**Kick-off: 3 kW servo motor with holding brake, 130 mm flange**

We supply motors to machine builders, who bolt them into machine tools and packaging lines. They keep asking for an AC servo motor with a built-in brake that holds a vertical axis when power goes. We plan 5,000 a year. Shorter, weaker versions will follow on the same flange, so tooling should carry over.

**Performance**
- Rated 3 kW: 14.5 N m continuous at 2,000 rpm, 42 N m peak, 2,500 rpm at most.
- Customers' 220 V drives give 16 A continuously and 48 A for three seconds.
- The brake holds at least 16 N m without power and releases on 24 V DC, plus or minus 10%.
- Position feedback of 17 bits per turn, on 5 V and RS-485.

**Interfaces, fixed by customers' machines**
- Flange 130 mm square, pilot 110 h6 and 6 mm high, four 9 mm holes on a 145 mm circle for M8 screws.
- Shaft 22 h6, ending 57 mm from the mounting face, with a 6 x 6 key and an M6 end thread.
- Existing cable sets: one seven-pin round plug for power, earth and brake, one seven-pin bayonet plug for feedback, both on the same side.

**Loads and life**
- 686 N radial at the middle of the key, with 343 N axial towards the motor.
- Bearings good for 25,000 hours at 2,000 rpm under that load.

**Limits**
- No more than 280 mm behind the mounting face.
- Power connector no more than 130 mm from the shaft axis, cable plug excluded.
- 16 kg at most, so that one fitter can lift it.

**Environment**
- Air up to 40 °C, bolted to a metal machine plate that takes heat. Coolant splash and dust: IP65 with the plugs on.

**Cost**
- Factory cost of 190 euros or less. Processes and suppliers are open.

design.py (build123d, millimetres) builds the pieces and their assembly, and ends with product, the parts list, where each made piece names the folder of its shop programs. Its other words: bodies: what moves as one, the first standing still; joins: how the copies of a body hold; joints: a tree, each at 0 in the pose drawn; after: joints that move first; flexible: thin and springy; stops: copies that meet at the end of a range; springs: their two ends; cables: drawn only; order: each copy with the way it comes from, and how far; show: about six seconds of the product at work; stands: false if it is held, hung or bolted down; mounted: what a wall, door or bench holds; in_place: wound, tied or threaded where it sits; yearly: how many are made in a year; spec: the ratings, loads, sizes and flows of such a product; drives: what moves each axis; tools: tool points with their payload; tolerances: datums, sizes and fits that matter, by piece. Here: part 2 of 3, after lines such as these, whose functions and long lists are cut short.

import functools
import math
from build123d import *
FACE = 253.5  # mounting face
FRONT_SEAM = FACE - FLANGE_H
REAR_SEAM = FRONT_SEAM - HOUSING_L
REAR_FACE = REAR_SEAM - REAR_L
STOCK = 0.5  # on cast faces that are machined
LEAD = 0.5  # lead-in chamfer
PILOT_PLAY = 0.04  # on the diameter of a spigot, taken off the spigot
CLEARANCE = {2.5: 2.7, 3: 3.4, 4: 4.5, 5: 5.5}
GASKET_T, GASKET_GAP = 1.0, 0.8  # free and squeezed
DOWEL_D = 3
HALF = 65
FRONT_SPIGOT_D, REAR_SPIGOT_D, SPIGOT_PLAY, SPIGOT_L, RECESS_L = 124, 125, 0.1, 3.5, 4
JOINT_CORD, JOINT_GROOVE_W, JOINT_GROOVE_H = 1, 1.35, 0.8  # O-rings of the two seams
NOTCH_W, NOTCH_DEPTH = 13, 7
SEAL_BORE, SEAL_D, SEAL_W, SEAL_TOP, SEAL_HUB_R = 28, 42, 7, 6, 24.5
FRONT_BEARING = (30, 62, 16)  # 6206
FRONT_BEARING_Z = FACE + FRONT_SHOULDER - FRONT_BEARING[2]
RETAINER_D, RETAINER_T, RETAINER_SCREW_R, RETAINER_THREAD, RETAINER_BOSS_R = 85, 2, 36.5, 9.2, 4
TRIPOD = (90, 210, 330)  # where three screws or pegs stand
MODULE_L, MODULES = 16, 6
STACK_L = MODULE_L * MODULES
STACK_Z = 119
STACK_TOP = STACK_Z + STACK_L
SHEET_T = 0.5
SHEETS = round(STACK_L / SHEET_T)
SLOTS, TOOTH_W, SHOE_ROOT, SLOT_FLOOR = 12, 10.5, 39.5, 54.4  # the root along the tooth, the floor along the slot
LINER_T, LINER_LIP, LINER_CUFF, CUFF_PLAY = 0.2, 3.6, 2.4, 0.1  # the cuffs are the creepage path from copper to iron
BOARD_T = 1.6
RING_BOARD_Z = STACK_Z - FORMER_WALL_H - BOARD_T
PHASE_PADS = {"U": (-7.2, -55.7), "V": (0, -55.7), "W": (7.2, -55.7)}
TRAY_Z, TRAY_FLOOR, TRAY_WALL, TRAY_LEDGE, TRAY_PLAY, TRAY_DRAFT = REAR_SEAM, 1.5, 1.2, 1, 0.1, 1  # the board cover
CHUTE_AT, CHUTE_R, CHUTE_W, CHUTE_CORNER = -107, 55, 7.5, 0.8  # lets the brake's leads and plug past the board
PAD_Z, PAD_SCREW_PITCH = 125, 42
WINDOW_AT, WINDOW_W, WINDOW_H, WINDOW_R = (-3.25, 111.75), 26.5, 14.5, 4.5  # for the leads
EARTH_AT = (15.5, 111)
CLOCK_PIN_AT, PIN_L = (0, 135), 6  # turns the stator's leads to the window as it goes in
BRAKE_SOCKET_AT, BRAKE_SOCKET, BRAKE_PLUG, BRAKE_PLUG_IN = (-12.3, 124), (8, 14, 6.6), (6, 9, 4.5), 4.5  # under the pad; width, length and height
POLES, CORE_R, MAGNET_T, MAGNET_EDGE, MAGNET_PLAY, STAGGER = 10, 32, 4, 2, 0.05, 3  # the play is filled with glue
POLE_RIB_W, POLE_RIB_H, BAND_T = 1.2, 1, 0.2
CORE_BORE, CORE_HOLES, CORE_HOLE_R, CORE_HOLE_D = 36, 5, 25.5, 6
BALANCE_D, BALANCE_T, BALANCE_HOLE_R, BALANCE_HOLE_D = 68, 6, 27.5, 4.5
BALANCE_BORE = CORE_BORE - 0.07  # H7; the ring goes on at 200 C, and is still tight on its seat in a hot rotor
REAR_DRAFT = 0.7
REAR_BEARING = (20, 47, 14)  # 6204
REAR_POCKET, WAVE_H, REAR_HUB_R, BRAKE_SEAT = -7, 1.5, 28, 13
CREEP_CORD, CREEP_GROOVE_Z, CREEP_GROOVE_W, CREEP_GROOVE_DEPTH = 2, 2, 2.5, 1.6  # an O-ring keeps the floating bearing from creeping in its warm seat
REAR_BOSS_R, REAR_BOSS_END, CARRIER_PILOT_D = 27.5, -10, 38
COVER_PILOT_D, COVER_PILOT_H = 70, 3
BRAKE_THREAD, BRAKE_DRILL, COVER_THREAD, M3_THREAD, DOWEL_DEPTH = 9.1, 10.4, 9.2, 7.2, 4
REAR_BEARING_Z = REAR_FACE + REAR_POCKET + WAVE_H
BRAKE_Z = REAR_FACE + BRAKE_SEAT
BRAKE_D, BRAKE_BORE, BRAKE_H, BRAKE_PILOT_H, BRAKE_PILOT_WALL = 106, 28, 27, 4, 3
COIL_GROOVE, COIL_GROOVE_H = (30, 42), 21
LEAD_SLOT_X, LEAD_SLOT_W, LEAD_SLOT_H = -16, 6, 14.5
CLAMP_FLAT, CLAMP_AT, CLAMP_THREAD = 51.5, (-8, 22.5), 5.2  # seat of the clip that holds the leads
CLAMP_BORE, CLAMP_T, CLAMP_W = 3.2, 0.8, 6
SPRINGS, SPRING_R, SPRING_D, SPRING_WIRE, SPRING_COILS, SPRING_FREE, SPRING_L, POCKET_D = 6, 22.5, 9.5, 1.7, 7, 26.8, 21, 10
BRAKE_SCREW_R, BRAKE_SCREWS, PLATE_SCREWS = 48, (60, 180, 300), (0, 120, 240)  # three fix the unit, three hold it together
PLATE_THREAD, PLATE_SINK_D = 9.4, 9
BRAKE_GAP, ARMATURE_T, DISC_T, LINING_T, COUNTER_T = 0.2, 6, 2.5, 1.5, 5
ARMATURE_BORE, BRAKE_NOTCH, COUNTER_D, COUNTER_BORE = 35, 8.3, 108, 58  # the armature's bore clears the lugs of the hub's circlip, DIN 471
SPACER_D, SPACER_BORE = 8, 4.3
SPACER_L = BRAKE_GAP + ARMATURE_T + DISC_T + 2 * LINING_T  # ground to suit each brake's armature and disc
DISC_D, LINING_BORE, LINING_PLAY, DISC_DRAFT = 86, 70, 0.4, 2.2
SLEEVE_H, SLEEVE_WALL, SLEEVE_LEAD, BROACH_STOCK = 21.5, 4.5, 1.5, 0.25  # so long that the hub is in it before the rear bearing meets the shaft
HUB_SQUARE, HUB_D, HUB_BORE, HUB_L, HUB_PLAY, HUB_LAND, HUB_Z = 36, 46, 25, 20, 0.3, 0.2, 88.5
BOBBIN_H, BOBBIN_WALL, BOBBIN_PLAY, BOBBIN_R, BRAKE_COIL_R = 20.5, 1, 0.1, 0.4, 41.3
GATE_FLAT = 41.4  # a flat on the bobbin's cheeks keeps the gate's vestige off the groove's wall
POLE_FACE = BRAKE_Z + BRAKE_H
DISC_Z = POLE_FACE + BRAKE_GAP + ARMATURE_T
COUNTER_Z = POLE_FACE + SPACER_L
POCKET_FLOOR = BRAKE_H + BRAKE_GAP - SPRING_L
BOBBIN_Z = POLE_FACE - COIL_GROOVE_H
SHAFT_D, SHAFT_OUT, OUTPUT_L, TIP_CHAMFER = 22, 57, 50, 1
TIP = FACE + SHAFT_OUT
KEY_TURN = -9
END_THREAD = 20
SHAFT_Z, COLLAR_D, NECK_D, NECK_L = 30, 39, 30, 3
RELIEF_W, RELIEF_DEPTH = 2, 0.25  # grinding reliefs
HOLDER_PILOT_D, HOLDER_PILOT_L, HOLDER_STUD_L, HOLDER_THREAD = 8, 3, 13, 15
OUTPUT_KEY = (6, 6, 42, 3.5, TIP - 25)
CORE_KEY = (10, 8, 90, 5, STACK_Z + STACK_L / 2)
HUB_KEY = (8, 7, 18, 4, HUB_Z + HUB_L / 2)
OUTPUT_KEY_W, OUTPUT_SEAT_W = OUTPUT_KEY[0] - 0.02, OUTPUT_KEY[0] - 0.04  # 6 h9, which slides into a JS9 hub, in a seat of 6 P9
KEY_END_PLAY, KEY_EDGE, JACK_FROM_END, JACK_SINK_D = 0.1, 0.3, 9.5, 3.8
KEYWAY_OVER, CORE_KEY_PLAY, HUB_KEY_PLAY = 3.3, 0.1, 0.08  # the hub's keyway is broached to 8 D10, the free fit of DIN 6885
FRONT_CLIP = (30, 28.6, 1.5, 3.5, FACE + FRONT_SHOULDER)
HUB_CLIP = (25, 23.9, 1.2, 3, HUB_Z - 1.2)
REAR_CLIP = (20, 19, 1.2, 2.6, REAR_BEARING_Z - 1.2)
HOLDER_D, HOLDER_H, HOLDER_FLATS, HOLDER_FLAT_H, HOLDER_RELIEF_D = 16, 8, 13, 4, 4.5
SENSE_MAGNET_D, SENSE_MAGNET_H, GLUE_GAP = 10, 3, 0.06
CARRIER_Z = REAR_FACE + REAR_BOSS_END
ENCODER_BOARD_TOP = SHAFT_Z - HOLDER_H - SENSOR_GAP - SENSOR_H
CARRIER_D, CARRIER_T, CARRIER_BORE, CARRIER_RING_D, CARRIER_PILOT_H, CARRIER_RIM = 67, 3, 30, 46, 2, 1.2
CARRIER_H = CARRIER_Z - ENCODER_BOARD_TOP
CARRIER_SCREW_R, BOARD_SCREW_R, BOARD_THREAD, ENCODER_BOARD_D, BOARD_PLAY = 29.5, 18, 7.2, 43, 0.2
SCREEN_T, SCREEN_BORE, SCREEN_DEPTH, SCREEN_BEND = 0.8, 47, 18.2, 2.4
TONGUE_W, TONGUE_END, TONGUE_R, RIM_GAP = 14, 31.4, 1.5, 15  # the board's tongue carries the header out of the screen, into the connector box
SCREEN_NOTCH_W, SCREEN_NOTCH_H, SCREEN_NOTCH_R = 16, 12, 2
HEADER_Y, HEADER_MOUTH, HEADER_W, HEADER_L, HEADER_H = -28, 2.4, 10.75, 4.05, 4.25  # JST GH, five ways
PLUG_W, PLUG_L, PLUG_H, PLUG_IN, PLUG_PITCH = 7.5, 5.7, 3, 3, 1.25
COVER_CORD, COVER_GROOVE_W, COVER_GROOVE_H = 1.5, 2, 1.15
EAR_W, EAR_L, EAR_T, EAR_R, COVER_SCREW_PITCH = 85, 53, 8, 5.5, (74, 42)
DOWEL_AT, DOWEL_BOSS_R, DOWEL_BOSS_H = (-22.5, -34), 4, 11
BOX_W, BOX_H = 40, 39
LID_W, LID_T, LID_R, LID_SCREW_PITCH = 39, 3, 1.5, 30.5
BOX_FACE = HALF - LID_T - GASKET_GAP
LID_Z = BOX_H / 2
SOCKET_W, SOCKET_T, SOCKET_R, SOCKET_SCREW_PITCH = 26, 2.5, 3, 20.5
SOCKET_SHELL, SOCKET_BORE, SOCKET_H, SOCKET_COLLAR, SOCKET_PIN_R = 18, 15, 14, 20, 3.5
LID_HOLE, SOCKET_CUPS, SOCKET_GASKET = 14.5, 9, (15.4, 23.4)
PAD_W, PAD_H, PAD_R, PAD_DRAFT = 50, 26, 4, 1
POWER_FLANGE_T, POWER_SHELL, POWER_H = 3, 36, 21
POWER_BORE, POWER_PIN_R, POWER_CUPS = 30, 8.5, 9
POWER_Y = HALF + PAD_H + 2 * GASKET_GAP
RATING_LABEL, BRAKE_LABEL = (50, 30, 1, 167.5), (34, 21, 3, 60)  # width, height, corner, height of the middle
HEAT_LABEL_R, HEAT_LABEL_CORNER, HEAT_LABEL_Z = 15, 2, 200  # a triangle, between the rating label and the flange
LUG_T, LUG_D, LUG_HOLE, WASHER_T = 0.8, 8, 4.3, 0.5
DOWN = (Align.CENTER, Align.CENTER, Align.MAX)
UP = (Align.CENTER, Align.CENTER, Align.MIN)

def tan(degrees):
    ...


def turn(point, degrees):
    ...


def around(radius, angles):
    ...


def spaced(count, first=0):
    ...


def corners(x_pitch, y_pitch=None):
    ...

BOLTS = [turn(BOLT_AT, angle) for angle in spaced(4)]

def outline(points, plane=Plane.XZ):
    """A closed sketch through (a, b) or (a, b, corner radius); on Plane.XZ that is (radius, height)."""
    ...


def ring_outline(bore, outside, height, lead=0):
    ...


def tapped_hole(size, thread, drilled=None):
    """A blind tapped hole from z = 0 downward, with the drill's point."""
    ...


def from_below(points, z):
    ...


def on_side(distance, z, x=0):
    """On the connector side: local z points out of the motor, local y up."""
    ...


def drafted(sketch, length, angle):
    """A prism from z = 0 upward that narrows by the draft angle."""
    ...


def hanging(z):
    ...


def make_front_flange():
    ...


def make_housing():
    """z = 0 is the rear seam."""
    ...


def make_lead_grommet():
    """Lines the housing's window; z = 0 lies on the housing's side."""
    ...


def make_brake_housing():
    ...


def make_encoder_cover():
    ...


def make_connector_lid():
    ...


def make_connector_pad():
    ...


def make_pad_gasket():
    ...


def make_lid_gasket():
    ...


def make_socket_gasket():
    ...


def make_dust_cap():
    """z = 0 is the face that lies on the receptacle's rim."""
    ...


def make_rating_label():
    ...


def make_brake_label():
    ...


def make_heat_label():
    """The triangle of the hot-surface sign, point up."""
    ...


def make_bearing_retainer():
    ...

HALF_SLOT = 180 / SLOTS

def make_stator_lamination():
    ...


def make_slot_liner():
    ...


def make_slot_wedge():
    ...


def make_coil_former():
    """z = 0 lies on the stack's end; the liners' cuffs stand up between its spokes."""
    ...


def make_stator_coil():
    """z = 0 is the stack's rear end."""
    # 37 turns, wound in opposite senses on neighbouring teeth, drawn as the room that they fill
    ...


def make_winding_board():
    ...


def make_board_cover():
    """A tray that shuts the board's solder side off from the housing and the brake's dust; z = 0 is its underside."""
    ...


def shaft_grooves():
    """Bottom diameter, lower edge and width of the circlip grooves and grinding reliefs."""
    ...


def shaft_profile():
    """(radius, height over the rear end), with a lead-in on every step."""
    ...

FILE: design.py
KEY_SEATS = [((OUTPUT_SEAT_W, *OUTPUT_KEY[1:]), SHAFT_D), (HUB_KEY, HUB_BORE), (CORE_KEY, CORE_BORE)]


def make_shaft():
    """z = 0 is the rear end; the keyways face -y."""
    length = TIP - SHAFT_Z
    with BuildPart() as shaft:
        revolve(outline([(0, 0), *shaft_profile(), (0, length)]), Axis.Z)
        for d, z, width in shaft_grooves():
            z -= SHAFT_Z
            revolve(outline([(d / 2, z), (d / 2 + 2, z), (d / 2 + 2, z + width), (d / 2, z + width)]), Axis.Z, mode=Mode.SUBTRACT)
        for (width, _, key_l, depth, middle), d in KEY_SEATS:
            with BuildSketch(Plane.XZ.offset(d / 2 - depth)):
                with Locations((0, middle - SHAFT_Z)):
                    SlotOverall(key_l, width, rotation=90)
            extrude(amount=depth + 1, mode=Mode.SUBTRACT)
        with Locations((0, 0, length)):
            add(tapped_hole(6, END_THREAD), mode=Mode.SUBTRACT)
        with Locations(from_below([(0, 0)], 0)):
            add(tapped_hole(6, HOLDER_THREAD), mode=Mode.SUBTRACT)
        Cylinder(HOLDER_PILOT_D / 2, HOLDER_PILOT_L + LEAD, align=UP, mode=Mode.SUBTRACT)
    return shaft.part


def parallel_key(width, height, length):
    with BuildPart() as key:
        with BuildSketch():
            SlotOverall(length, width, rotation=90)
        extrude(amount=height)
        chamfer(key.edges().filter_by(Plane.XY), KEY_EDGE)
    return key.part


def make_output_key():
    width, height, length = OUTPUT_KEY_W, OUTPUT_KEY[1], OUTPUT_KEY[2] - KEY_END_PLAY
    with BuildPart() as key:
        add(parallel_key(width, height, length))
        with Locations((0, length / 2 - JACK_FROM_END, height)):
            CounterSinkHole(3 / 2, JACK_SINK_D / 2, counter_sink_angle=90)  # M3, to jack the key out
    return key.part


def core_outline():
    """Ribs between the poles, turned by half the stagger against the keyway: a lamination that is turned over lies staggered."""
    with BuildSketch() as core:
        Circle(CORE_R)
        with PolarLocations(CORE_R, POLES, 90 + 180 / POLES + STAGGER / 2):
            Rectangle(2 * POLE_RIB_H, POLE_RIB_W)
    return core.sketch


def make_rotor_lamination():
    with BuildPart() as lamination:
        with BuildSketch():
            add(core_outline())
            Circle(CORE_BORE / 2, mode=Mode.SUBTRACT)
            Rectangle(CORE_KEY[0] + CORE_KEY_PLAY, CORE_BORE / 2 + KEYWAY_OVER, align=(Align.CENTER, Align.MAX), mode=Mode.SUBTRACT)
            with PolarLocations(CORE_HOLE_R, CORE_HOLES, 90):
                Circle(CORE_HOLE_D / 2, mode=Mode.SUBTRACT)
        extrude(amount=SHEET_T)
    return lamination.part


def make_rotor_magnet():
    """Thick in the middle and thin at the edges, for a sinusoidal field."""
    side, seat = POLE_RIB_W / 2 + MAGNET_PLAY, CORE_R + MAGNET_PLAY
    foot = math.sqrt(seat**2 - side**2)
    (x0, y0), (x1, y1) = turn((foot, -side), 180 / POLES), turn((foot + MAGNET_EDGE, -side), 180 / POLES)
    with BuildPart() as magnet:
        with BuildSketch(Plane.XY.offset(MAGNET_PLAY)):
            with BuildLine():
                ThreePointArc((x1, -y1), (CORE_R + MAGNET_T, 0), (x1, y1))
                Line((x1, y1), (x0, y0))
                ThreePointArc((x0, y0), (seat, 0), (x0, -y0))
                Line((x0, -y0), (x1, -y1))
            make_face()
        extrude(amount=MODULE_L - 2 * MAGNET_PLAY, dir=(0, 0, 1))
    return magnet.part


def make_magnet_band():
    with BuildPart() as band:
        revolve(ring_outline(2 * (CORE_R + MAGNET_T), 2 * (CORE_R + MAGNET_T + BAND_T), STACK_L), Axis.Z)
    return band.part


def make_balance_ring():
    with BuildPart() as ring:
        revolve(ring_outline(BALANCE_BORE, BALANCE_D, BALANCE_T, LEAD), Axis.Z)
        with PolarLocations(BALANCE_HOLE_R, POLES):
            Hole(BALANCE_HOLE_D / 2)  # for balancing putty
    return ring.part


# ================================================================ brake
def make_brake_body():
    """z = 0 is the back; its pilot enters the bearing bore and leaves the floating bearing 0.5 of travel."""
    r, bore, pilot = BRAKE_D / 2, BRAKE_BORE / 2, (REAR_BEARING[1] - PILOT_PLAY) / 2
    with BuildPart() as body:
        revolve(outline([(bore, 0), (pilot - BRAKE_PILOT_WALL, 0), (pilot - BRAKE_PILOT_WALL, -BRAKE_PILOT_H), (pilot - LEAD, -BRAKE_PILOT_H), (pilot, LEAD - BRAKE_PILOT_H), (pilot, 0), (r - LEAD, 0), (r, LEAD), (r, BRAKE_H), (bore, BRAKE_H)]), Axis.Z)
        with BuildSketch(Plane.XY.offset(BRAKE_H)):  # coil groove
            Circle(COIL_GROOVE[1])
            Circle(COIL_GROOVE[0], mode=Mode.SUBTRACT)
        extrude(amount=-COIL_GROOVE_H, mode=Mode.SUBTRACT)
        with BuildSketch(Plane.XY.offset(BRAKE_H)):  # slot for the leads, flat for their clip
            with Locations((LEAD_SLOT_X, -COIL_GROOVE[0])):
                Rectangle(LEAD_SLOT_W, r, align=(Align.CENTER, Align.MAX))
            with Locations((0, -CLAMP_FLAT)):
                Rectangle(r, r, align=(Align.CENTER, Align.MAX))
        extrude(amount=-LEAD_SLOT_H, mode=Mode.SUBTRACT)
        with Locations(on_side(CLAMP_FLAT, CLAMP_AT[1], CLAMP_AT[0])):
            add(tapped_hole(3, CLAMP_THREAD), mode=Mode.SUBTRACT)
        with Locations([(x, y, POCKET_FLOOR) for x, y in around(SPRING_R, spaced(SPRINGS))]):
            Cylinder(POCKET_D / 2, BRAKE_H, align=UP, mode=Mode.SUBTRACT)
        with Locations(around(BRAKE_SCREW_R, BRAKE_SCREWS)):
            Hole(CLEARANCE[4] / 2)
        with Locations([(x, y, BRAKE_H) for x, y in around(BRAKE_SCREW_R, PLATE_SCREWS)]):
            add(tapped_hole(4, PLATE_THREAD), mode=Mode.SUBTRACT)
    return body.part


def bobbin_channel():
    """The room between the bobbin's cheeks, which open a little for the slides."""
    barrel, rim = COIL_GROOVE[0] + BOBBIN_PLAY + BOBBIN_WALL, COIL_GROOVE[1] - 2 * BOBBIN_PLAY
    return [(rim, BOBBIN_WALL - 0.1), (barrel, BOBBIN_WALL + 0.1), (barrel, BOBBIN_H - BOBBIN_WALL - 0.1), (rim, BOBBIN_H - BOBBIN_WALL + 0.1)]


def make_brake_bobbin():
    bore, (low_rim, low, high, high_rim) = COIL_GROOVE[0] + BOBBIN_PLAY, bobbin_channel()
    rim = low_rim[0]
    with BuildPart() as bobbin:
        revolve(outline([(bore + 0.13, 0), (rim, 0), low_rim, (*low, BOBBIN_R), (*high, BOBBIN_R), high_rim, (rim, BOBBIN_H), (bore - 0.07, BOBBIN_H)]), Axis.Z)
        split(bisect_by=Plane.XZ.offset(-GATE_FLAT), keep=Keep.TOP)
    return bobbin.part


def make_brake_coil():
    # 860 turns, drawn as the room that they fill
    _, (barrel, low), (_, high), _ = bobbin_channel()
    with BuildPart() as coil:
        revolve(outline([(barrel, low, BOBBIN_R), (BRAKE_COIL_R, low), (BRAKE_COIL_R, high), (barrel, high, BOBBIN_R)]), Axis.Z)
    return coil.part


def make_brake_spring():
    with BuildPart() as spring:
        revolve(ring_outline(SPRING_D - 2 * SPRING_WIRE, SPRING_D, SPRING_L), Axis.Z)
    return spring.part


def notched_disc(d, angles):
    """Notched for the spacers, or for the heads of the screws that fix the brake."""
    with BuildSketch() as plate:
        Circle(d / 2)
        with PolarLocations(BRAKE_SCREW_R + BRAKE_NOTCH, len(angles), min(angles)):
            SlotCenterToCenter(2 * BRAKE_NOTCH, BRAKE_NOTCH, mode=Mode.SUBTRACT)
        fillet([v for v in plate.vertices() if math.hypot(v.X, v.Y) > d / 2 - 0.01], 1.5)
    return plate.sketch


def armature_outline():
    return notched_disc(BRAKE_D, BRAKE_SCREWS + PLATE_SCREWS)


def make_brake_armature():
    with BuildPart() as armature:
        extrude(armature_outline(), amount=ARMATURE_T)
        Hole(ARMATURE_BORE / 2)
    return armature.part


def counterplate_outline():
    return notched_disc(COUNTER_D, BRAKE_SCREWS)


def make_counterplate():
    with BuildPart() as plate:
        extrude(counterplate_outline(), amount=COUNTER_T)
        Hole(COUNTER_BORE / 2)
        with Locations([(x, y, COUNTER_T) for x, y in around(BRAKE_SCREW_R, PLATE_SCREWS)]):
            CounterSinkHole(CLEARANCE[4] / 2, PLATE_SINK_D / 2, counter_sink_angle=90)
    return plate.part


def make_brake_spacer():
    with BuildPart() as spacer:
        revolve(ring_outline(SPACER_BORE, SPACER_D, SPACER_L), Axis.Z)
    return spacer.part


def drive_square(play=0):
    with BuildSketch() as square:
        Rectangle(HUB_SQUARE - play, HUB_SQUARE - play, rotation=45)
        Circle((HUB_D - 3 * play) / 2, mode=Mode.INTERSECT)
        fillet(square.vertices(), 2)
    return square.sketch


def grown_square(amount):
    with BuildSketch() as square:
        add(drive_square())
        offset(amount=amount)
    return square.sketch


def disc_core():
    """Cores the sleeve's square hole and its lead-in."""
    with BuildPart() as core:
        with Locations(hanging(SLEEVE_H)):
            add(drafted(grown_square(SLEEVE_LEAD), SLEEVE_LEAD + 2 * BROACH_STOCK, 45))
            add(drafted(grown_square(-BROACH_STOCK), SLEEVE_H + STOCK, DISC_DRAFT))
    return core.part


@functools.cache
def disc_casting():
    """The carrier of the two linings as it leaves the die; z = 0 is the rear lining's seat."""
    r, top = DISC_D / 2, DISC_T + STOCK
    with BuildPart() as casting:
        revolve(outline([(0, -STOCK), (r, -STOCK), (r - (top + STOCK) * tan(DISC_DRAFT), top), (0, top)]), Axis.Z)
        with Locations((0, 0, top)):
            add(drafted(grown_square(SLEEVE_WALL), SLEEVE_H - top, DISC_DRAFT))
        fillet(casting.faces().filter_by(Plane.XY).sort_by(Axis.Z)[1].inner_wires()[0].edges(), 1)
        add(disc_core(), mode=Mode.SUBTRACT)
    return casting.part


def make_friction_disc():
    with BuildPart() as disc:
        add(disc_casting())
        with Locations((0, 0, DISC_T), hanging(0)):  # seats of the linings
            add(make_brake_lining(LINING_PLAY), mode=Mode.SUBTRACT)
        extrude(drive_square(), amount=SLEEVE_H, both=True, mode=Mode.SUBTRACT)
    return disc.part


def make_brake_lining(grown=0):
    with BuildPart() as lining:
        revolve(ring_outline(LINING_BORE - 2 * grown, DISC_D + 2 * grown, LINING_T), Axis.Z)
    return lining.part


def hub_compact():
    """The hub without its bore; each chamfer ends in a land for the punch."""
    with BuildPart() as compact:
        extrude(Pos(0, 0, LEAD) * drive_square(HUB_PLAY), amount=HUB_L - 2 * LEAD)
        with Locations((0, 0, HUB_L - LEAD), hanging(LEAD)):
            add(drafted(drive_square(HUB_PLAY + 2 * HUB_LAND), LEAD, 45))
    return compact.part


def hub_keyway(stock=0):
    with BuildSketch() as keyway:
        Rectangle(HUB_KEY[0] + HUB_KEY_PLAY - 2 * stock, HUB_BORE / 2 + KEYWAY_OVER - stock, align=(Align.CENTER, Align.MAX))
    return keyway.sketch


def hub_bore(d, keyway_stock=0):
    with BuildSketch() as bore:
        Circle(d / 2)
        add(hub_keyway(keyway_stock))
    return bore.sketch


def make_brake_hub():
    with BuildPart() as hub:
        add(hub_compact())
        extrude(hub_bore(HUB_BORE), amount=HUB_L, mode=Mode.SUBTRACT)
    return hub.part


# ================================================================ encoder
def holder_profile():
    """The holder's outside, from the stud's tip to the head's face; z = 0 lies on the shaft's end."""
    r, pilot, stud = HOLDER_D / 2, (HOLDER_PILOT_D - PILOT_PLAY) / 2, 6 / 2
    return [(stud - 0.7, HOLDER_STUD_L), (stud, HOLDER_STUD_L - 0.7), (stud, HOLDER_PILOT_L), (pilot - 0.3, HOLDER_PILOT_L), (pilot, HOLDER_PILOT_L - 0.3), (pilot, 0), (r, 0), (r, -HOLDER_H)]


def make_magnet_holder():
    pocket, floor = (SENSE_MAGNET_D + GLUE_GAP) / 2, SENSE_MAGNET_H - HOLDER_H
    with BuildPart() as holder:
        revolve(outline([(0, HOLDER_STUD_L), *holder_profile(), (pocket, -HOLDER_H), (pocket, floor), (0, floor)]), Axis.Z)
        revolve(outline([(HOLDER_RELIEF_D / 2, HOLDER_PILOT_L), (4, HOLDER_PILOT_L), (4, HOLDER_PILOT_L + RELIEF_W), (HOLDER_RELIEF_D / 2, HOLDER_PILOT_L + RELIEF_W)]), Axis.Z, mode=Mode.SUBTRACT)  # thread relief
        with Locations([(x, 0, -HOLDER_H) for x in (-HOLDER_FLATS, HOLDER_FLATS)]):
            Box(HOLDER_FLATS, HOLDER_D, HOLDER_FLAT_H, align=UP, mode=Mode.SUBTRACT)
    return holder.part


def make_encoder_carrier():
    """z = 0 lies on the brake housing; the board sits in the rim at the other end."""
    bore, pilot, r, ring, rim = CARRIER_BORE / 2, (CARRIER_PILOT_D - PILOT_PLAY) / 2, CARRIER_D / 2, CARRIER_RING_D / 2, (ENCODER_BOARD_D + BOARD_PLAY) / 2
    end = -CARRIER_H - CARRIER_RIM
    with BuildPart() as carrier:
        revolve(outline([(bore, CARRIER_PILOT_H), (pilot - LEAD, CARRIER_PILOT_H), (pilot, CARRIER_PILOT_H - LEAD), (pilot, 0), (r, 0), (r, -CARRIER_T), (ring, -CARRIER_T),
                         (ring, end + LEAD), (ring - LEAD, end), (rim, end), (rim, -CARRIER_H), (bore, -CARRIER_H)]), Axis.Z)
        with Locations((0, -ring, -CARRIER_H)):  # gap for the board's tongue
            Box(RIM_GAP, ring, CARRIER_RIM, align=DOWN, mode=Mode.SUBTRACT)
        with Locations(around(CARRIER_SCREW_R, TRIPOD)):
            Hole(CLEARANCE[3] / 2)
        with Locations(from_below(around(BOARD_SCREW_R, TRIPOD), -CARRIER_H)):
            add(tapped_hole(2.5, BOARD_THREAD), mode=Mode.SUBTRACT)
    return carrier.part


def screen_sides(reach=CARRIER_D / 2):
    """The cup's inner and outer side, from the axis to the flange's rim; z = 0 lies on the carrier."""
    r, t = SCREEN_BORE / 2, SCREEN_T
    inner = [(0, -SCREEN_DEPTH), (r, -SCREEN_DEPTH, SCREEN_BEND), (r, 0, SCREEN_BEND + t), (reach, 0)]
    outer = [(0, -SCREEN_DEPTH - t), (r + t, -SCREEN_DEPTH - t, SCREEN_BEND + t), (r + t, -t, SCREEN_BEND), (reach, -t)]
    return inner, outer


def make_magnetic_screen():
    inner, outer = screen_sides()
    with BuildPart() as screen:
        revolve(outline([*inner, *outer[::-1]]), Axis.Z)
        with Locations(around(CARRIER_SCREW_R, TRIPOD)):
            Hole(CLEARANCE[3] / 2)
        with BuildSketch(Plane.XZ):  # open notch for the board's tongue
            RectangleRounded(SCREEN_NOTCH_W, 2 * SCREEN_NOTCH_H, SCREEN_NOTCH_R)
        extrude(amount=CARRIER_D / 2, mode=Mode.SUBTRACT)
    return screen.part


def encoder_board_outline():
    with BuildSketch() as board:
        Circle(ENCODER_BOARD_D / 2)
        Rectangle(TONGUE_W, TONGUE_END, align=(Align.CENTER, Align.MAX))
        fillet(board.vertices().group_by(Axis.Y)[0], TONGUE_R)
    return board.sketch


def make_encoder_board():
    with BuildPart() as board:
        extrude(encoder_board_outline(), amount=BOARD_T)
        with Locations(around(BOARD_SCREW_R, TRIPOD)):
            Hole(CLEARANCE[2.5] / 2)
    return board.part


# ================================================================ bought parts
def make_socket_screw(d, length):
    """ISO 4762."""
    head, key = {2.5: (4.5, 2), 3: (5.5, 2.5), 4: (7, 3), 5: (8.5, 4)}[d]
    with BuildPart() as screw:
        revolve(outline([(0, -length), (0.38 * d, -length), (d / 2, 0.12 * d - length), (d / 2, 0), (head / 2, 0), (head / 2, 0.9 * d), (0.45 * head, d), (0, d)]), Axis.Z)
        with BuildSketch(Plane.XY.offset(d)):
            RegularPolygon(key / 2, 6, major_radius=False)
        extrude(amount=-0.55 * d, mode=Mode.SUBTRACT)
    return screw.part


def make_button_screw(d, length):
    """ISO 7380."""
    head, height = 1.9 * d, 0.55 * d
    with BuildPart() as screw:
        revolve(outline([(0, -length), (0.38 * d, -length), (d / 2, 0.12 * d - length), (d / 2, 0), (head / 2, 0), (head / 2, 0.15 * height), (0.45 * head, 0.4 * height), (0.21 * head, height), (0, height)]), Axis.Z)
        with BuildSketch(Plane.XY.offset(height)):
            RegularPolygon(0.31 * d, 6, major_radius=False)
        extrude(amount=-0.6 * height, mode=Mode.SUBTRACT)
    return screw.part


def make_countersunk_screw(d, length):
    """ISO 10642; z = 0 is the top of the head."""
    head = 2.24 * d
    with BuildPart() as screw:
        revolve(outline([(0, -length), (0.4 * d, -length), (d / 2, 0.1 * d - length), (d / 2, (d - head) / 2), (head / 2, 0), (0, 0)]), Axis.Z)
        with BuildSketch():
            RegularPolygon(0.31 * d, 6, major_radius=False)
        extrude(amount=-0.44 * d, mode=Mode.SUBTRACT)
    return screw.part


def make_dowel(length):
    r = DOWEL_D / 2
    with BuildPart() as dowel:
        revolve(outline([(0, 0), (r - 0.3, 0), (r, 0.3), (r, length - 0.3), (r - 0.3, length), (0, length)]), Axis.Z)
    return dowel.part


def make_inner_ring(bore, outside, width):
    with BuildPart() as ring:
        revolve(ring_outline(bore, bore + 0.32 * (outside - bore), width, 0.3), Axis.Z)
    return ring.part


def make_outer_ring(bore, outside, width):
    """With the two seals, which lie a little below the faces."""
    lip, land, r = (bore + 0.32 * (outside - bore)) / 2 + 0.3, (outside - 0.27 * (outside - bore)) / 2, outside / 2
    half = [(lip, 0.3), (land, 0.3), (land, 0), (r - 0.3, 0), (r, 0.3)]
    with BuildPart() as ring:
        revolve(outline([*half, *[(x, width - z) for x, z in half[::-1]]]), Axis.Z)
    return ring.part


def make_circlip(shaft, groove, thickness, width, _):
    with BuildPart() as clip:
        with BuildSketch():
            with Locations((0, 0.15 * width)):
                Circle(groove / 2 + 0.85 * width)
            lugs = around(groove / 2 + 0.6 * width, (-90 - 400 / shaft, -90 + 400 / shaft))
            with Locations(lugs):
                Circle(0.7 * width)
            with Locations(lugs):
                Circle(0.28 * width, mode=Mode.SUBTRACT)
            Circle(groove / 2, mode=Mode.SUBTRACT)
            Rectangle(0.1 * shaft, shaft, align=(Align.CENTER, Align.MAX), mode=Mode.SUBTRACT)
        extrude(amount=thickness)
    return clip.part


def make_wave_spring():
    """One turn with four waves, drawn 0.1 into the pocket's floor and the bearing."""
    r, width, thickness, rise = REAR_BEARING[1] / 2 - 1.9, 3, 0.5, WAVE_H - 0.3
    with BuildPart() as spring:
        for angle in range(9, 360, 9):
            z = thickness / 2 - 0.1 + rise * (1 + math.cos(math.radians(4 * angle))) / 2
            with BuildSketch(Plane.XZ.rotated((0, 0, angle))):
                with Locations((r, z)):
                    Rectangle(width, thickness)
        loft(ruled=True)
    return spring.part


def make_lip_seal():
    r, lip = SEAL_D / 2, SEAL_BORE / 2 - 0.2
    with BuildPart() as seal:
        revolve(outline([(r - 0.4, 0), (r + 0.1, 1), (r + 0.1, SEAL_W), (lip + 0.6, SEAL_W), (lip + 0.3, SEAL_W - 0.6), (lip + 1.6, SEAL_W - 2), (lip, 2.2), (lip + 0.9, 1), (lip + 2.6, 1),
                         (lip + 2.8, SEAL_W - 1.8), (r - 1.6, SEAL_W - 1.8), (r - 1.6, 0)]), Axis.Z)
    return seal.part


def make_o_ring(bore, cord):
    with BuildPart() as ring:
        Torus((bore + cord) / 2, cord / 2)
    return ring.part


def make_sense_magnet():
    with BuildPart() as magnet:
        Cylinder(SENSE_MAGNET_D / 2, SENSE_MAGNET_H, align=UP)
        chamfer(magnet.edges().filter_by(GeomType.CIRCLE), 0.2)
    return magnet.part


POWER_PINS = dict(zip(("spare", "earth", "brake +", "U", "V", "W"), around(POWER_PIN_R, spaced(6, 30))), **{"brake -": (0, 0)})
SOCKET_PINS = dict(zip((1, 2, 3, 4, 5, 6), around(SOCKET_PIN_R, spaced(6))))
SOCKET_PINS[7] = (0, 0)


def make_power_receptacle():
    """z = 0 is the flange's back."""
    insert = POWER_FLANGE_T + 4
    with BuildPart() as receptacle:
        with BuildSketch():
            RectangleRounded(PAD_W, PAD_W, PAD_R)
            with Locations(corners(PAD_SCREW_PITCH)):
                Circle(CLEARANCE[3] / 2, mode=Mode.SUBTRACT)
        extrude(amount=POWER_FLANGE_T)
        fillet(receptacle.faces().sort_by(Axis.Z)[-1].outer_wire().edges(), 0.8)
        revolve(outline([(0, -4), (POWER_BORE / 2 - 1, -4), (POWER_BORE / 2 - 1, 1), (POWER_SHELL / 2, 1), (POWER_SHELL / 2, POWER_H - LEAD), (POWER_SHELL / 2 - LEAD, POWER_H),
                         (POWER_BORE / 2, POWER_H), (POWER_BORE / 2, insert), (0, insert)]), Axis.Z)
        with Locations((0, POWER_BORE / 2, insert)):
            Box(2.5, 3, POWER_H - insert - 1, align=UP)  # polarising key
        with Locations(*POWER_PINS.values()):
            Cylinder(1.2, POWER_H - 3, align=UP)
            Cylinder(1.7, POWER_CUPS, align=DOWN)
    return receptacle.part


def make_encoder_receptacle():
    """z = 0 is the flange's back."""
    insert, collar = SOCKET_T + 2, SOCKET_T + 1.5
    with BuildPart() as receptacle:
        with BuildSketch():
            RectangleRounded(SOCKET_W, SOCKET_W, SOCKET_R)
            with Locations(corners(SOCKET_SCREW_PITCH)):
                Circle(CLEARANCE[2.5] / 2, mode=Mode.SUBTRACT)
        extrude(amount=SOCKET_T)
        revolve(outline([(0, -5), (LID_HOLE / 2 - 0.2, -5), (LID_HOLE / 2 - 0.2, 1), (SOCKET_COLLAR / 2, 1), (SOCKET_COLLAR / 2, collar - LEAD), (SOCKET_SHELL / 2, collar),
                         (SOCKET_SHELL / 2, SOCKET_H - 0.3), (SOCKET_SHELL / 2 - 0.3, SOCKET_H), (SOCKET_BORE / 2, SOCKET_H), (SOCKET_BORE / 2, insert), (0, insert)]), Axis.Z)
        with BuildSketch(Plane.XY.offset(SOCKET_H)):  # bayonet slots
            with PolarLocations(SOCKET_BORE / 2, 3, 25):
                Rectangle(1.6, 2)
        extrude(amount=-6, mode=Mode.SUBTRACT)
        with Locations(*SOCKET_PINS.values()):
            Cylinder(0.5, SOCKET_H - 4, align=UP)
            Cylinder(0.8, SOCKET_CUPS, align=DOWN)
    return receptacle.part


def make_encoder_plug():
    """z = 0 is the header's mouth, out of which it stands upward."""
    # drawn without its latch and key
    with BuildPart() as plug:
        with Locations((0, 0, -PLUG_IN)):
            Box(PLUG_W, PLUG_H, PLUG_L, align=UP)
    return plug.part


def make_encoder_header():
    with BuildPart() as header:
        Box(HEADER_W, HEADER_H, HEADER_L, align=DOWN)
        add(make_encoder_plug(), mode=Mode.SUBTRACT)
    return header.part


def make_brake_plug():
    """y = 0 is the socket's mouth; one corner is cut off as a key."""
    with BuildPart() as plug:
        with Locations((0, BRAKE_PLUG_IN, BRAKE_SOCKET[2] / 2)):
            Box(*BRAKE_PLUG, align=(Align.CENTER, Align.MAX, Align.CENTER))
        chamfer(plug.edges().filter_by(Axis.Y).group_by(Axis.Z)[-1].sort_by(Axis.X)[0], 1)
    return plug.part


def make_brake_socket():
    with BuildPart() as socket:
        Box(*BRAKE_SOCKET, align=(Align.CENTER, Align.MIN, Align.MIN))
        add(make_brake_plug(), mode=Mode.SUBTRACT)
    return socket.part


def make_lead_clip():
    """z = 0 is its seat, and the origin the screw's hole."""
    reach, r = CLAMP_AT[0] - LEAD_SLOT_X, CLAMP_BORE / 2 + CLAMP_T
    with BuildPart() as clip:
        with BuildSketch(Plane.XZ):
            with Locations((-reach, 0)):
                Rectangle(reach + CLAMP_W / 2, 2 * CLAMP_T, align=(Align.MIN, Align.MIN))
            with Locations((-reach, r)):
                Circle(r)
                Circle(CLAMP_BORE / 2, mode=Mode.SUBTRACT)
        extrude(amount=CLAMP_W / 2, both=True)
        Hole(CLEARANCE[3] / 2)
    return clip.part


def make_earth_lug():
    with BuildPart() as lug:
        with BuildSketch():
            Circle(LUG_D / 2)
            Rectangle(4, 7, align=(Align.CENTER, Align.MIN))
            Circle(LUG_HOLE / 2, mode=Mode.SUBTRACT)
        extrude(amount=LUG_T)
        with Locations((0, 8, 2.2)):
            Cylinder(2.2, 5, rotation=(90, 0, 0))
    return lug.part


def make_lock_washer():
    # drawn flat, without its teeth
    with BuildPart() as washer:
        revolve(ring_outline(LUG_HOLE, LUG_D, WASHER_T), Axis.Z)
    return washer.part

# ================================================================ assembly
def at(z, angle=0, radius=0):
    return Location((*turn((radius, 0), angle), z), (0, 0, angle))


def on_rotor(z, angle=0):
    return at(z, KEY_TURN + angle)


def key_seat(key, shaft_d):
    return on_rotor(0) * on_side(shaft_d / 2 - key[3], key[4])


TURNED_OVER = Rotation(0, 180, 0)
REAR_HALF = range(SHEETS // 2)
FRONT_HALF = range(SHEETS // 2, SHEETS)
MAGNET_PLACES = [(STACK_Z + row * MODULE_L, angle + (STAGGER / 2 if row < MODULES / 2 else -STAGGER / 2)) for row in range(MODULES) for angle in spaced(POLES, 90)]
LID_BACK = BOX_FACE + GASKET_GAP
SOCKET_Y = HALF + GASKET_GAP
GASKET_SINK = (GASKET_T - GASKET_GAP) / 2
ENCODER_BOARD_Z = ENCODER_BOARD_TOP - BOARD_T
PLUG_SEAT = on_side(HEADER_MOUTH - HEADER_Y, ENCODER_BOARD_Z - HEADER_H / 2)
BRAKE_LABEL_Y = HALF - (REAR_SEAM + STOCK - BRAKE_LABEL[3]) * tan(REAR_DRAFT)

if __name__ == "__main__":
    stator_lamination, rotor_lamination, liner, former, coil = make_stator_lamination(), make_rotor_lamination(), make_slot_liner(), make_coil_former(), make_stator_coil()
    magnet, balance_ring, spring, spacer = make_rotor_magnet(), make_balance_ring(), make_brake_spring(), make_brake_spacer()
    pad_gasket, wedge, lining = make_pad_gasket(), make_slot_wedge(), make_brake_lining()
    m5x20, m5x70, m4x35, m4x25 = make_socket_screw(5, 20), make_socket_screw(5, 70), make_socket_screw(4, 35), make_countersunk_screw(4, 25)
    m4x16, m4x10 = make_socket_screw(4, 16), make_button_screw(4, 10)
    m3x35, m3x10, m25x8, m25x6 = make_socket_screw(3, 35), make_socket_screw(3, 10), make_socket_screw(2.5, 8), make_socket_screw(2.5, 6)
    assembly = Compound(children=[
        at(REAR_SEAM) * make_housing(),  # Housing-1
        at(FACE) * make_front_flange(),  # Front flange-1
        at(REAR_FACE) * make_brake_housing(),  # Brake housing-1
        at(0) * make_encoder_cover(),  # Encoder cover-1
        *[Location((x, y, FACE - NOTCH_DEPTH)) * m5x20 for x, y in BOLTS],  # Front bolt
        *[place * m5x70 for place in from_below(BOLTS, REAR_FACE)],  # Rear bolt
        *[place * m4x16 for place in from_below(corners(*COVER_SCREW_PITCH), REAR_FACE - EAR_T)],  # Cover screw
        at(FRONT_SEAM + JOINT_GROOVE_H / 2) * make_o_ring(FRONT_SPIGOT_D, JOINT_CORD),  # Flange O-ring-1
        at(REAR_SEAM - JOINT_GROOVE_H / 2) * make_o_ring(REAR_SPIGOT_D, JOINT_CORD),  # Seam O-ring-1
        at(REAR_FACE - COVER_GROOVE_H / 2) * make_o_ring(COVER_PILOT_D, COVER_CORD),  # Cover O-ring-1
        Location((*DOWEL_AT, REAR_FACE - DOWEL_DEPTH)) * make_dowel(2 * DOWEL_DEPTH),  # Cover dowel-1
        on_side(HALF, RATING_LABEL[3]) * make_rating_label(),  # Rating label-1
        on_side(HALF, HEAT_LABEL_Z) * make_heat_label(),  # Heat label-1
        on_side(BRAKE_LABEL_Y, BRAKE_LABEL[3]) * Rotation(REAR_DRAFT, 0, 0) * make_brake_label(),  # Brake label-1

        *[at(STACK_Z + k * SHEET_T) * stator_lamination for k in range(SHEETS)],  # Stator lamination
        *[at(STACK_Z - LINER_CUFF, angle) * liner for angle in spaced(SLOTS, HALF_SLOT)],  # Slot liner
        at(STACK_TOP) * former,  # Coil former-1
        at(STACK_Z) * TURNED_OVER * former,  # Coil former-2
        *[at(STACK_Z, angle) * coil for angle in spaced(SLOTS)],  # Stator coil
        *[at(STACK_Z - LINER_CUFF, angle) * wedge for angle in spaced(SLOTS, HALF_SLOT)],  # Slot wedge
        at(RING_BOARD_Z) * make_winding_board(),  # Winding board-1
        at(TRAY_Z) * make_board_cover(),  # Board cover-1
        on_side(HALF - PIN_L, CLOCK_PIN_AT[1], CLOCK_PIN_AT[0]) * make_dowel(PIN_L),  # Stator pin-1
        on_side(HALF, WINDOW_AT[1], WINDOW_AT[0]) * make_lead_grommet(),  # Lead grommet-1

        on_rotor(SHAFT_Z) * make_shaft(),  # Shaft-1
        key_seat(OUTPUT_KEY, SHAFT_D) * make_output_key(),  # Output key-1
        key_seat(CORE_KEY, CORE_BORE) * parallel_key(*CORE_KEY[:3]),  # Core key-1
        key_seat(HUB_KEY, HUB_BORE) * parallel_key(*HUB_KEY[:3]),  # Hub key-1
        *[on_rotor(STACK_Z + k * SHEET_T) * rotor_lamination for k in REAR_HALF],  # Rotor lamination
        *[on_rotor(STACK_Z + (k + 1) * SHEET_T) * TURNED_OVER * rotor_lamination for k in FRONT_HALF],  # Rotor lamination
        *[on_rotor(z, angle) * magnet for z, angle in MAGNET_PLACES],  # Rotor magnet
        on_rotor(STACK_Z) * make_magnet_band(),  # Magnet band-1
        *[on_rotor(z) * balance_ring for z in (STACK_TOP, STACK_Z - BALANCE_T)],  # Balance ring

        at(FRONT_BEARING_Z) * make_outer_ring(*FRONT_BEARING),  # Front bearing outer ring-1
        on_rotor(FRONT_BEARING_Z) * make_inner_ring(*FRONT_BEARING),  # Front bearing inner ring-1
        at(FRONT_BEARING_Z - RETAINER_T) * make_bearing_retainer(),  # Bearing retainer-1
        *[place * m4x10 for place in from_below(around(RETAINER_SCREW_R, TRIPOD), FRONT_BEARING_Z - RETAINER_T)],  # Retainer screw
        on_rotor(FRONT_CLIP[4]) * make_circlip(*FRONT_CLIP),  # Front circlip-1
        at(FACE + SEAL_TOP - SEAL_W) * make_lip_seal(),  # Lip seal-1
        at(REAR_BEARING_Z) * make_outer_ring(*REAR_BEARING),  # Rear bearing outer ring-1
        on_rotor(REAR_BEARING_Z) * make_inner_ring(*REAR_BEARING),  # Rear bearing inner ring-1
        at(REAR_FACE + CREEP_GROOVE_Z + CREEP_GROOVE_W / 2) * make_o_ring(REAR_BEARING[1], CREEP_CORD),  # Bearing O-ring-1
        at(REAR_FACE + REAR_POCKET) * make_wave_spring(),  # Wave spring-1
        on_rotor(REAR_CLIP[4]) * make_circlip(*REAR_CLIP),  # Rear circlip-1

        at(BRAKE_Z) * make_brake_body(),  # Brake body-1
        at(BOBBIN_Z) * make_brake_bobbin(),  # Brake bobbin-1
        at(BOBBIN_Z) * make_brake_coil(),  # Brake coil-1
        *[at(BRAKE_Z + POCKET_FLOOR, angle, SPRING_R) * spring for angle in spaced(SPRINGS)],  # Brake spring
        *[at(POLE_FACE, angle, BRAKE_SCREW_R) * spacer for angle in PLATE_SCREWS],  # Brake spacer
        at(POLE_FACE + BRAKE_GAP) * make_brake_armature(),  # Brake armature-1
        on_rotor(DISC_Z + LINING_T) * make_friction_disc(),  # Friction disc-1
        *[on_rotor(z) * lining for z in (DISC_Z, COUNTER_Z - LINING_T)],  # Brake lining
        at(COUNTER_Z) * make_counterplate(),  # Counterplate-1
        *[at(COUNTER_Z + COUNTER_T, angle, BRAKE_SCREW_R) * m4x25 for angle in PLATE_SCREWS],  # Counterplate screw
        *[at(POLE_FACE, angle, BRAKE_SCREW_R) * m4x35 for angle in BRAKE_SCREWS],  # Brake screw
        on_side(CLAMP_FLAT, BRAKE_Z + CLAMP_AT[1], CLAMP_AT[0]) * make_lead_clip(),  # Lead clip-1
        on_side(CLAMP_FLAT + 2 * CLAMP_T, BRAKE_Z + CLAMP_AT[1], CLAMP_AT[0]) * make_button_screw(3, 6),  # Clip screw-1
        on_side(HALF, BRAKE_SOCKET_AT[1], BRAKE_SOCKET_AT[0]) * make_brake_socket(),  # Brake socket-1
        on_side(HALF, BRAKE_SOCKET_AT[1], BRAKE_SOCKET_AT[0]) * make_brake_plug(),  # Brake plug-1
        on_rotor(HUB_Z) * make_brake_hub(),  # Brake hub-1
        on_rotor(HUB_CLIP[4]) * make_circlip(*HUB_CLIP),  # Hub circlip-1

        on_rotor(SHAFT_Z) * make_magnet_holder(),  # Magnet holder-1
        on_rotor(SHAFT_Z - HOLDER_H) * make_sense_magnet(),  # Encoder magnet-1
        at(CARRIER_Z) * make_encoder_carrier(),  # Encoder carrier-1
        at(ENCODER_BOARD_Z) * make_encoder_board(),  # Encoder board-1
        PLUG_SEAT * make_encoder_header(),  # Encoder header-1
        PLUG_SEAT * make_encoder_plug(),  # Encoder plug-1
        *[place * m25x8 for place in from_below(around(BOARD_SCREW_R, TRIPOD), ENCODER_BOARD_Z)],  # Board screw
        at(CARRIER_Z - CARRIER_T) * make_magnetic_screen(),  # Magnetic screen-1
        *[place * m3x10 for place in from_below(around(CARRIER_SCREW_R, TRIPOD), CARRIER_Z - CARRIER_T - SCREEN_T)],  # Carrier screw

        on_side(BOX_FACE - GASKET_SINK, LID_Z) * make_lid_gasket(),  # Lid gasket-1
        on_side(LID_BACK, LID_Z) * make_connector_lid(),  # Connector lid-1
        *[on_side(HALF, LID_Z + z, x) * m3x10 for x, z in corners(LID_SCREW_PITCH)],  # Lid screw
        on_side(HALF - GASKET_SINK, LID_Z) * make_socket_gasket(),  # Socket gasket-1
        on_side(SOCKET_Y, LID_Z) * make_encoder_receptacle(),  # Encoder receptacle-1
        *[on_side(SOCKET_Y + SOCKET_T, LID_Z + z, x) * m25x6 for x, z in corners(SOCKET_SCREW_PITCH)],  # Socket screw

        on_side(HALF, EARTH_AT[1], EARTH_AT[0]) * make_earth_lug(),  # Earth lug-1
        on_side(HALF + LUG_T, EARTH_AT[1], EARTH_AT[0]) * make_lock_washer(),  # Earth washer-1
        on_side(HALF + LUG_T + WASHER_T, EARTH_AT[1], EARTH_AT[0]) * make_socket_screw(4, 6),  # Earth screw-1
        *[on_side(y - GASKET_SINK, PAD_Z) * pad_gasket for y in (HALF, POWER_Y - GASKET_GAP)],  # Pad gasket
        on_side(HALF + GASKET_GAP, PAD_Z) * make_connector_pad(),  # Connector pad-1
        on_side(POWER_Y, PAD_Z) * make_power_receptacle(),  # Power receptacle-1
        *[on_side(POWER_Y + POWER_FLANGE_T, PAD_Z + z, x) * m3x35 for x, z in corners(PAD_SCREW_PITCH)],  # Pad screw
        on_side(POWER_Y + POWER_H, PAD_Z) * make_dust_cap(),  # Dust cap-1
    ])


# ================================================================ the product
def copies(name, count):
    return [f"{name}-{k + 1}" for k in range(count)]


def made(name, material, finish, **more):
    return {name: {"folder": name.lower().replace(" ", "_"), "material": material, "finish": finish, **more}}


def put(names, way=None, travel=30):
    step = {"put": [names] if isinstance(names, str) else list(names)}
    return {**step, "from": way, "travel": travel} if way else step


def wire(d, colour, *points):
    return {"d": d, "finish": f"{colour} rubber", "through": [["frame", list(point), list(way)] for point, way in points]}


FRONT, REAR, SIDE, ROTOR_SIDE = [0, 0, 1], [0, 0, -1], [0, -1, 0], [*turn((0, -1), KEY_TURN), 0]
STATOR_SHEETS, ROTOR_SHEETS = copies("Stator lamination", SHEETS), copies("Rotor lamination", SHEETS)
MAGNETS, COILS, LINERS = copies("Rotor magnet", MODULES * POLES), copies("Stator coil", SLOTS), copies("Slot liner", SLOTS)
WEDGES = copies("Slot wedge", SLOTS)
MAGNET_ROWS = [MAGNETS[row * POLES:(row + 1) * POLES] for row in range(MODULES)]
MAGNET_STEPS = [put(name, [*turn((1, 0), KEY_TURN + angle), 0], 10) for name, (_, angle) in zip(MAGNETS, MAGNET_PLACES)]  # each is laid on its glue from outside
BLACK = "#161714 paint"


def power_cup(name):
    return (POWER_PINS[name][0], POWER_CUPS - POWER_Y, PAD_Z + POWER_PINS[name][1]), SIDE


def phase_lead(name, colour):
    (x, y), top, bend = PHASE_PADS[name], RING_BOARD_Z + BOARD_T, 9.5
    return wire(3, colour, ((x, y, top), FRONT), ((0.9 * x, y - bend, top + bend), SIDE), power_cup(name))


def brake_lead(colour, side):
    """From the coil through the clip, the chute and the window to the plug."""
    x, y, bend = LEAD_SLOT_X + side, -CLAMP_FLAT - CLAMP_T - CLAMP_BORE / 2, 5
    low, top, slant = BRAKE_Z + CLAMP_AT[1] - CLAMP_W / 2, RING_BOARD_Z + BOARD_T, (0.62, -0.78, 0)
    way_x, way_y = turn((CHUTE_R + CHUTE_W / 3, 0), CHUTE_AT)
    plug_x, plug_y, level = BRAKE_SOCKET_AT[0] + side, -HALF - BRAKE_SOCKET[2] / 2, top + bend
    return wire(1.4, colour, ((x, -math.sqrt(BRAKE_COIL_R**2 - x**2), low - bend), SIDE), ((x, y + bend, low - bend), SIDE), ((x, y, low), FRONT), ((x, y, low + CLAMP_W), FRONT),
                ((way_x + side, way_y, COUNTER_Z), FRONT), ((way_x + side, way_y, top), FRONT), ((way_x + side + bend * slant[0], way_y + bend * slant[1], level), slant),
                ((plug_x, plug_y + bend, level), SIDE), ((plug_x, plug_y, level + bend), FRONT), ((plug_x, plug_y, BRAKE_SOCKET_AT[1] + BRAKE_PLUG_IN - BRAKE_PLUG[1]), FRONT))


def socket_lead(name, colour, side):
    x, y, z, bend = BRAKE_SOCKET_AT[0] + side, -HALF - BRAKE_SOCKET[2] / 2, BRAKE_SOCKET_AT[1] + BRAKE_SOCKET[1], 4.5
    return wire(1.4, colour, ((x, y, z), FRONT), ((x, y - bend, z + bend), SIDE), ((x, y - 2 * bend, z), REAR), power_cup(name))


def encoder_lead(way, pin, colour):
    """With a loop in the box, so that the lid can be swung aside to reach the plug."""
    x, y, z, bend, crest = (way - 3) * PLUG_PITCH, -CARRIER_D / 2 - 1, ENCODER_BOARD_Z - HEADER_H / 2, 3.5, BOX_H - 6.5
    cup_x, cup_z = SOCKET_PINS[pin][0], LID_Z + SOCKET_PINS[pin][1]
    return wire(1, colour, ((x, HEADER_Y - HEADER_MOUTH + PLUG_IN - PLUG_L, z), SIDE), ((x, y, z), SIDE), ((x, y - bend, z + bend), FRONT), ((x, y - bend, crest - bend), FRONT), ((x, y - 2 * bend, crest), SIDE),
                ((x, y - 3 * bend, crest - bend), REAR), ((x, y - 3 * bend, cup_z + bend), REAR), ((x, y - 4 * bend, cup_z), SIDE), ((cup_x, SOCKET_CUPS - SOCKET_Y, cup_z), SIDE))


product = {
    "name": "AC servo motor with holding brake, 130 mm flange, 3 kW",
    "yearly": 5000,
    "pieces": {
        **made("Front flange", "aluminium A380", BLACK),
        **made("Housing", "aluminium 6063-T6", "#111212 paint"),
        **made("Brake housing", "aluminium A380", BLACK),
        **made("Encoder cover", "aluminium A380", BLACK),
        **made("Connector pad", "aluminium A380", BLACK),
        **made("Connector lid", "aluminium A380", BLACK),
        **made("Dust cap", "TPE", "#2a2c2a plastic"),
        **made("Pad gasket", "rubber NBR", "black rubber"),
        **made("Lid gasket", "rubber NBR", "black rubber"),
        **made("Socket gasket", "rubber NBR", "black rubber"),
        **made("Lead grommet", "silicone", "black rubber"),
        **made("Rating label", "PET", "#d4d6d6 plastic"),
        # printed: "Prop a hanging axis before loosening the rear bolts"
        **made("Brake label", "PET", "#d4d6d6 plastic"),
        # printed in black with the hot-surface sign, ISO 7010 W017
        **made("Heat label", "PET", "#f4c20d plastic"),
        **made("Bearing retainer", "steel DC01", "zinc steel"),
        **made("Stator lamination", "electrical steel M400-50A", "steel"),
        **made("Rotor lamination", "electrical steel M400-50A", "steel"),
        **made("Slot liner", "PET", "#e8e2c8 plastic", flexible=True),
        **made("Slot wedge", "PA6-GF30 V0", "#c9c08f plastic"),
        **made("Coil former", "PA6-GF30 V0", "black plastic"),
        **made("Board cover", "PA6-GF30 V0", "black plastic"),
        **made("Winding board", "FR4", "green plastic"),
        **made("Shaft", "alloy steel 42CrMo4", "steel", threads=[{"male": False, "d": 6, "pitch": 1, "from": [0, 0, HOLDER_PILOT_L + LEAD], "to": [0, 0, HOLDER_THREAD]}]),
        **made("Output key", "steel C45", "steel"),
        **made("Balance ring", "aluminium 6061-T6", "aluminium"),
        **made("Brake body", "mild steel S235", "zinc steel"),
        **made("Brake bobbin", "PA6-GF30 V0", "black plastic"),
        **made("Brake spring", "spring steel", "blackened steel"),
        **made("Brake spacer", "free-cutting steel 11SMnPb30", "zinc steel"),
        **made("Brake armature", "mild steel S235", "steel"),
        **made("Counterplate", "mild steel S235", "steel"),
        **made("Friction disc", "aluminium A380", "aluminium"),
        **made("Brake hub", "sintered steel", "blackened steel"),
        **made("Magnet holder", "brass C360", "brass", threads=[{"male": True, "d": 6, "pitch": 1, "from": [0, 0, HOLDER_PILOT_L + RELIEF_W], "to": [0, 0, HOLDER_STUD_L]}]),
        **made("Encoder carrier", "aluminium 6061-T6", "aluminium"),
        **made("Magnetic screen", "steel DC01", "zinc steel"),
        **made("Encoder board", "FR4", "green plastic"),
        "Stator coil": {"bought": "enamelled copper wire 1.18 mm class F, 37 turns, 8 A", "material": "copper", "finish": "copper", "grams": 89},
        "Brake coil": {"bought": "enamelled copper wire 0.425 mm class F, 860 turns, 24 V 24 W", "material": "copper", "finish": "copper", "grams": 248},
        "Brake lining": {"bought": "resin-bonded friction ring for holding brakes 86x70x1.5, friction 0.40 on steel, 250 C", "material": "bakelite", "finish": "#5a4632 plastic", "grams": 5.9},
        # one short magnet serves every stack length of the series, and keeps the eddy currents in it small
        "Rotor magnet": {"bought": "NdFeB N42SH arc magnet R32 x 4 x 15.9, nickel plated", "material": "steel", "finish": "nickel", "grams": 7.8},
        "Magnet band": {"bought": "resin-impregnated glass banding tape 0.2 mm", "material": "glass", "finish": "clear", "grams": 8},
        "Encoder magnet": {"bought": "MAGNET 10x3"},  # grade SH, magnetised across its diameter
        "Core key": {"bought": "parallel key DIN 6885 A 10x8x90", "material": "steel", "finish": "steel", "grams": 55},
        "Hub key": {"bought": "parallel key DIN 6885 A 8x7x18", "material": "steel", "finish": "steel", "grams": 7},
        "Front bearing outer ring": {"bought": "deep groove ball bearing 6206-2RS 30x62x16", "material": "steel", "finish": "steel", "grams": 135},
        "Front bearing inner ring": {"bought": "deep groove ball bearing 6206-2RS 30x62x16", "material": "steel", "finish": "steel", "grams": 65},
        "Rear bearing outer ring": {"bought": "BEARING 6204"},
        "Rear bearing inner ring": {"bought": "BEARING 6204"},
        "Wave spring": {"bought": "wave spring washer 46.2x40.2x0.5, four waves, free height 3.5, 130 N", "material": "spring steel", "finish": "blackened steel", "grams": 1.6, "flexible": True},
        "Front circlip": {"bought": "circlip DIN 471 30x1.5", "material": "spring steel", "finish": "blackened steel", "grams": 3.3, "flexible": True},
        "Hub circlip": {"bought": "circlip DIN 471 25x1.2", "material": "spring steel", "finish": "blackened steel", "grams": 1.9, "flexible": True},
        "Rear circlip": {"bought": "circlip DIN 471 20x1.2", "material": "spring steel", "finish": "blackened steel", "grams": 1.3, "flexible": True},
        "Lip seal": {"bought": "radial shaft seal DIN 3760 AS 28x42x7 NBR", "material": "rubber NBR", "finish": "black rubber", "grams": 10},
        "Flange O-ring": {"bought": "ORING 124x1"},
        "Seam O-ring": {"bought": "ORING 125x1"},
        "Bearing O-ring": {"bought": "ORING 47x2"},
        "Cover O-ring": {"bought": "ORING 70x1.5"},
        "Power receptacle": {"bought": "circular flange receptacle, 7 pins, 500 V 25 A, IP67, flange 50 square", "material": "zinc", "finish": "#1c1d1c paint", "grams": 85},
        "Encoder receptacle": {"bought": "circular bayonet flange receptacle, 7 pins, 5 A, IP67, flange 26 square", "material": "zinc", "finish": "aluminium", "grams": 18},
        "Encoder header": {"bought": "JST GH header SM05B-GHS-TB, 5 ways, 1 A, 105 C", "material": "PA6", "finish": "white plastic", "grams": 0.3},
        "Encoder plug": {"bought": "JST GH plug GHR-05V-S, 5 ways, 1 A, 105 C", "material": "PA6", "finish": "white plastic", "grams": 0.1},
        "Brake socket": {"bought": "keyed wire-to-wire socket, 2 ways, 3 A, 105 C", "material": "PA6", "finish": "white plastic", "grams": 0.7},
        "Brake plug": {"bought": "keyed wire-to-wire plug, 2 ways, 3 A, 105 C", "material": "PA6", "finish": "white plastic", "grams": 0.3},
        "Lead clip": {"bought": "heat-stabilised nylon P-clip 3.2 for M3", "material": "PA6", "finish": "black plastic", "grams": 0.2},
        "Earth lug": {"bought": "ring terminal M4 for 2.5 mm2, tinned copper", "material": "copper", "finish": "nickel", "grams": 1},
        "Earth washer": {"bought": "serrated lock washer DIN 6798 A 4.3", "material": "spring steel", "finish": "zinc steel", "grams": 0.15},
        "Stator pin": {"bought": "ISO2338 3x6"},
        "Cover dowel": {"bought": "ISO2338 3x8"},
        # every screw but the earth screw goes in with medium thread locker
        "Front bolt": {"bought": "ISO4762 M5x20", "finish": "zinc steel"},
        "Rear bolt": {"bought": "ISO4762 M5x70", "finish": "zinc steel"},
        "Brake screw": {"bought": "ISO4762 M4x35", "finish": "zinc steel"},
        "Counterplate screw": {"bought": "ISO10642 M4x25", "finish": "zinc steel"},
        "Clip screw": {"bought": "ISO7380 M3x6", "finish": "zinc steel"},
        "Cover screw": {"bought": "ISO4762 M4x16", "finish": "zinc steel"},
        "Retainer screw": {"bought": "ISO7380 M4x10", "finish": "zinc steel"},
        "Earth screw": {"bought": "ISO4762 M4x6", "finish": "zinc steel"},
        "Pad screw": {"bought": "ISO4762 M3x35", "finish": "zinc steel"},
        "Lid screw": {"bought": "ISO4762 M3x10", "finish": "zinc steel"},
        "Carrier screw": {"bought": "ISO4762 M3x10", "finish": "zinc steel"},
        "Board screw": {"bought": "ISO4762 M2.5x8", "finish": "zinc steel"},
        "Socket screw": {"bought": "ISO4762 M2.5x6", "finish": "zinc steel"},
    },
    "bodies": {
        "frame": ["Housing-1"],
        # the friction disc turns with the rotor, but floats along its hub by the air gap
        "rotor": ["Shaft-1", "Output key-1", "Core key-1", "Hub key-1", *ROTOR_SHEETS, *MAGNETS, "Magnet band-1", *copies("Balance ring", 2), "Front bearing inner ring-1", "Rear bearing inner ring-1",
                  "Front circlip-1", "Rear circlip-1", "Hub circlip-1", "Brake hub-1", "Friction disc-1", *copies("Brake lining", 2), "Magnet holder-1", "Encoder magnet-1"],
        "armature": ["Brake armature-1"],
    },
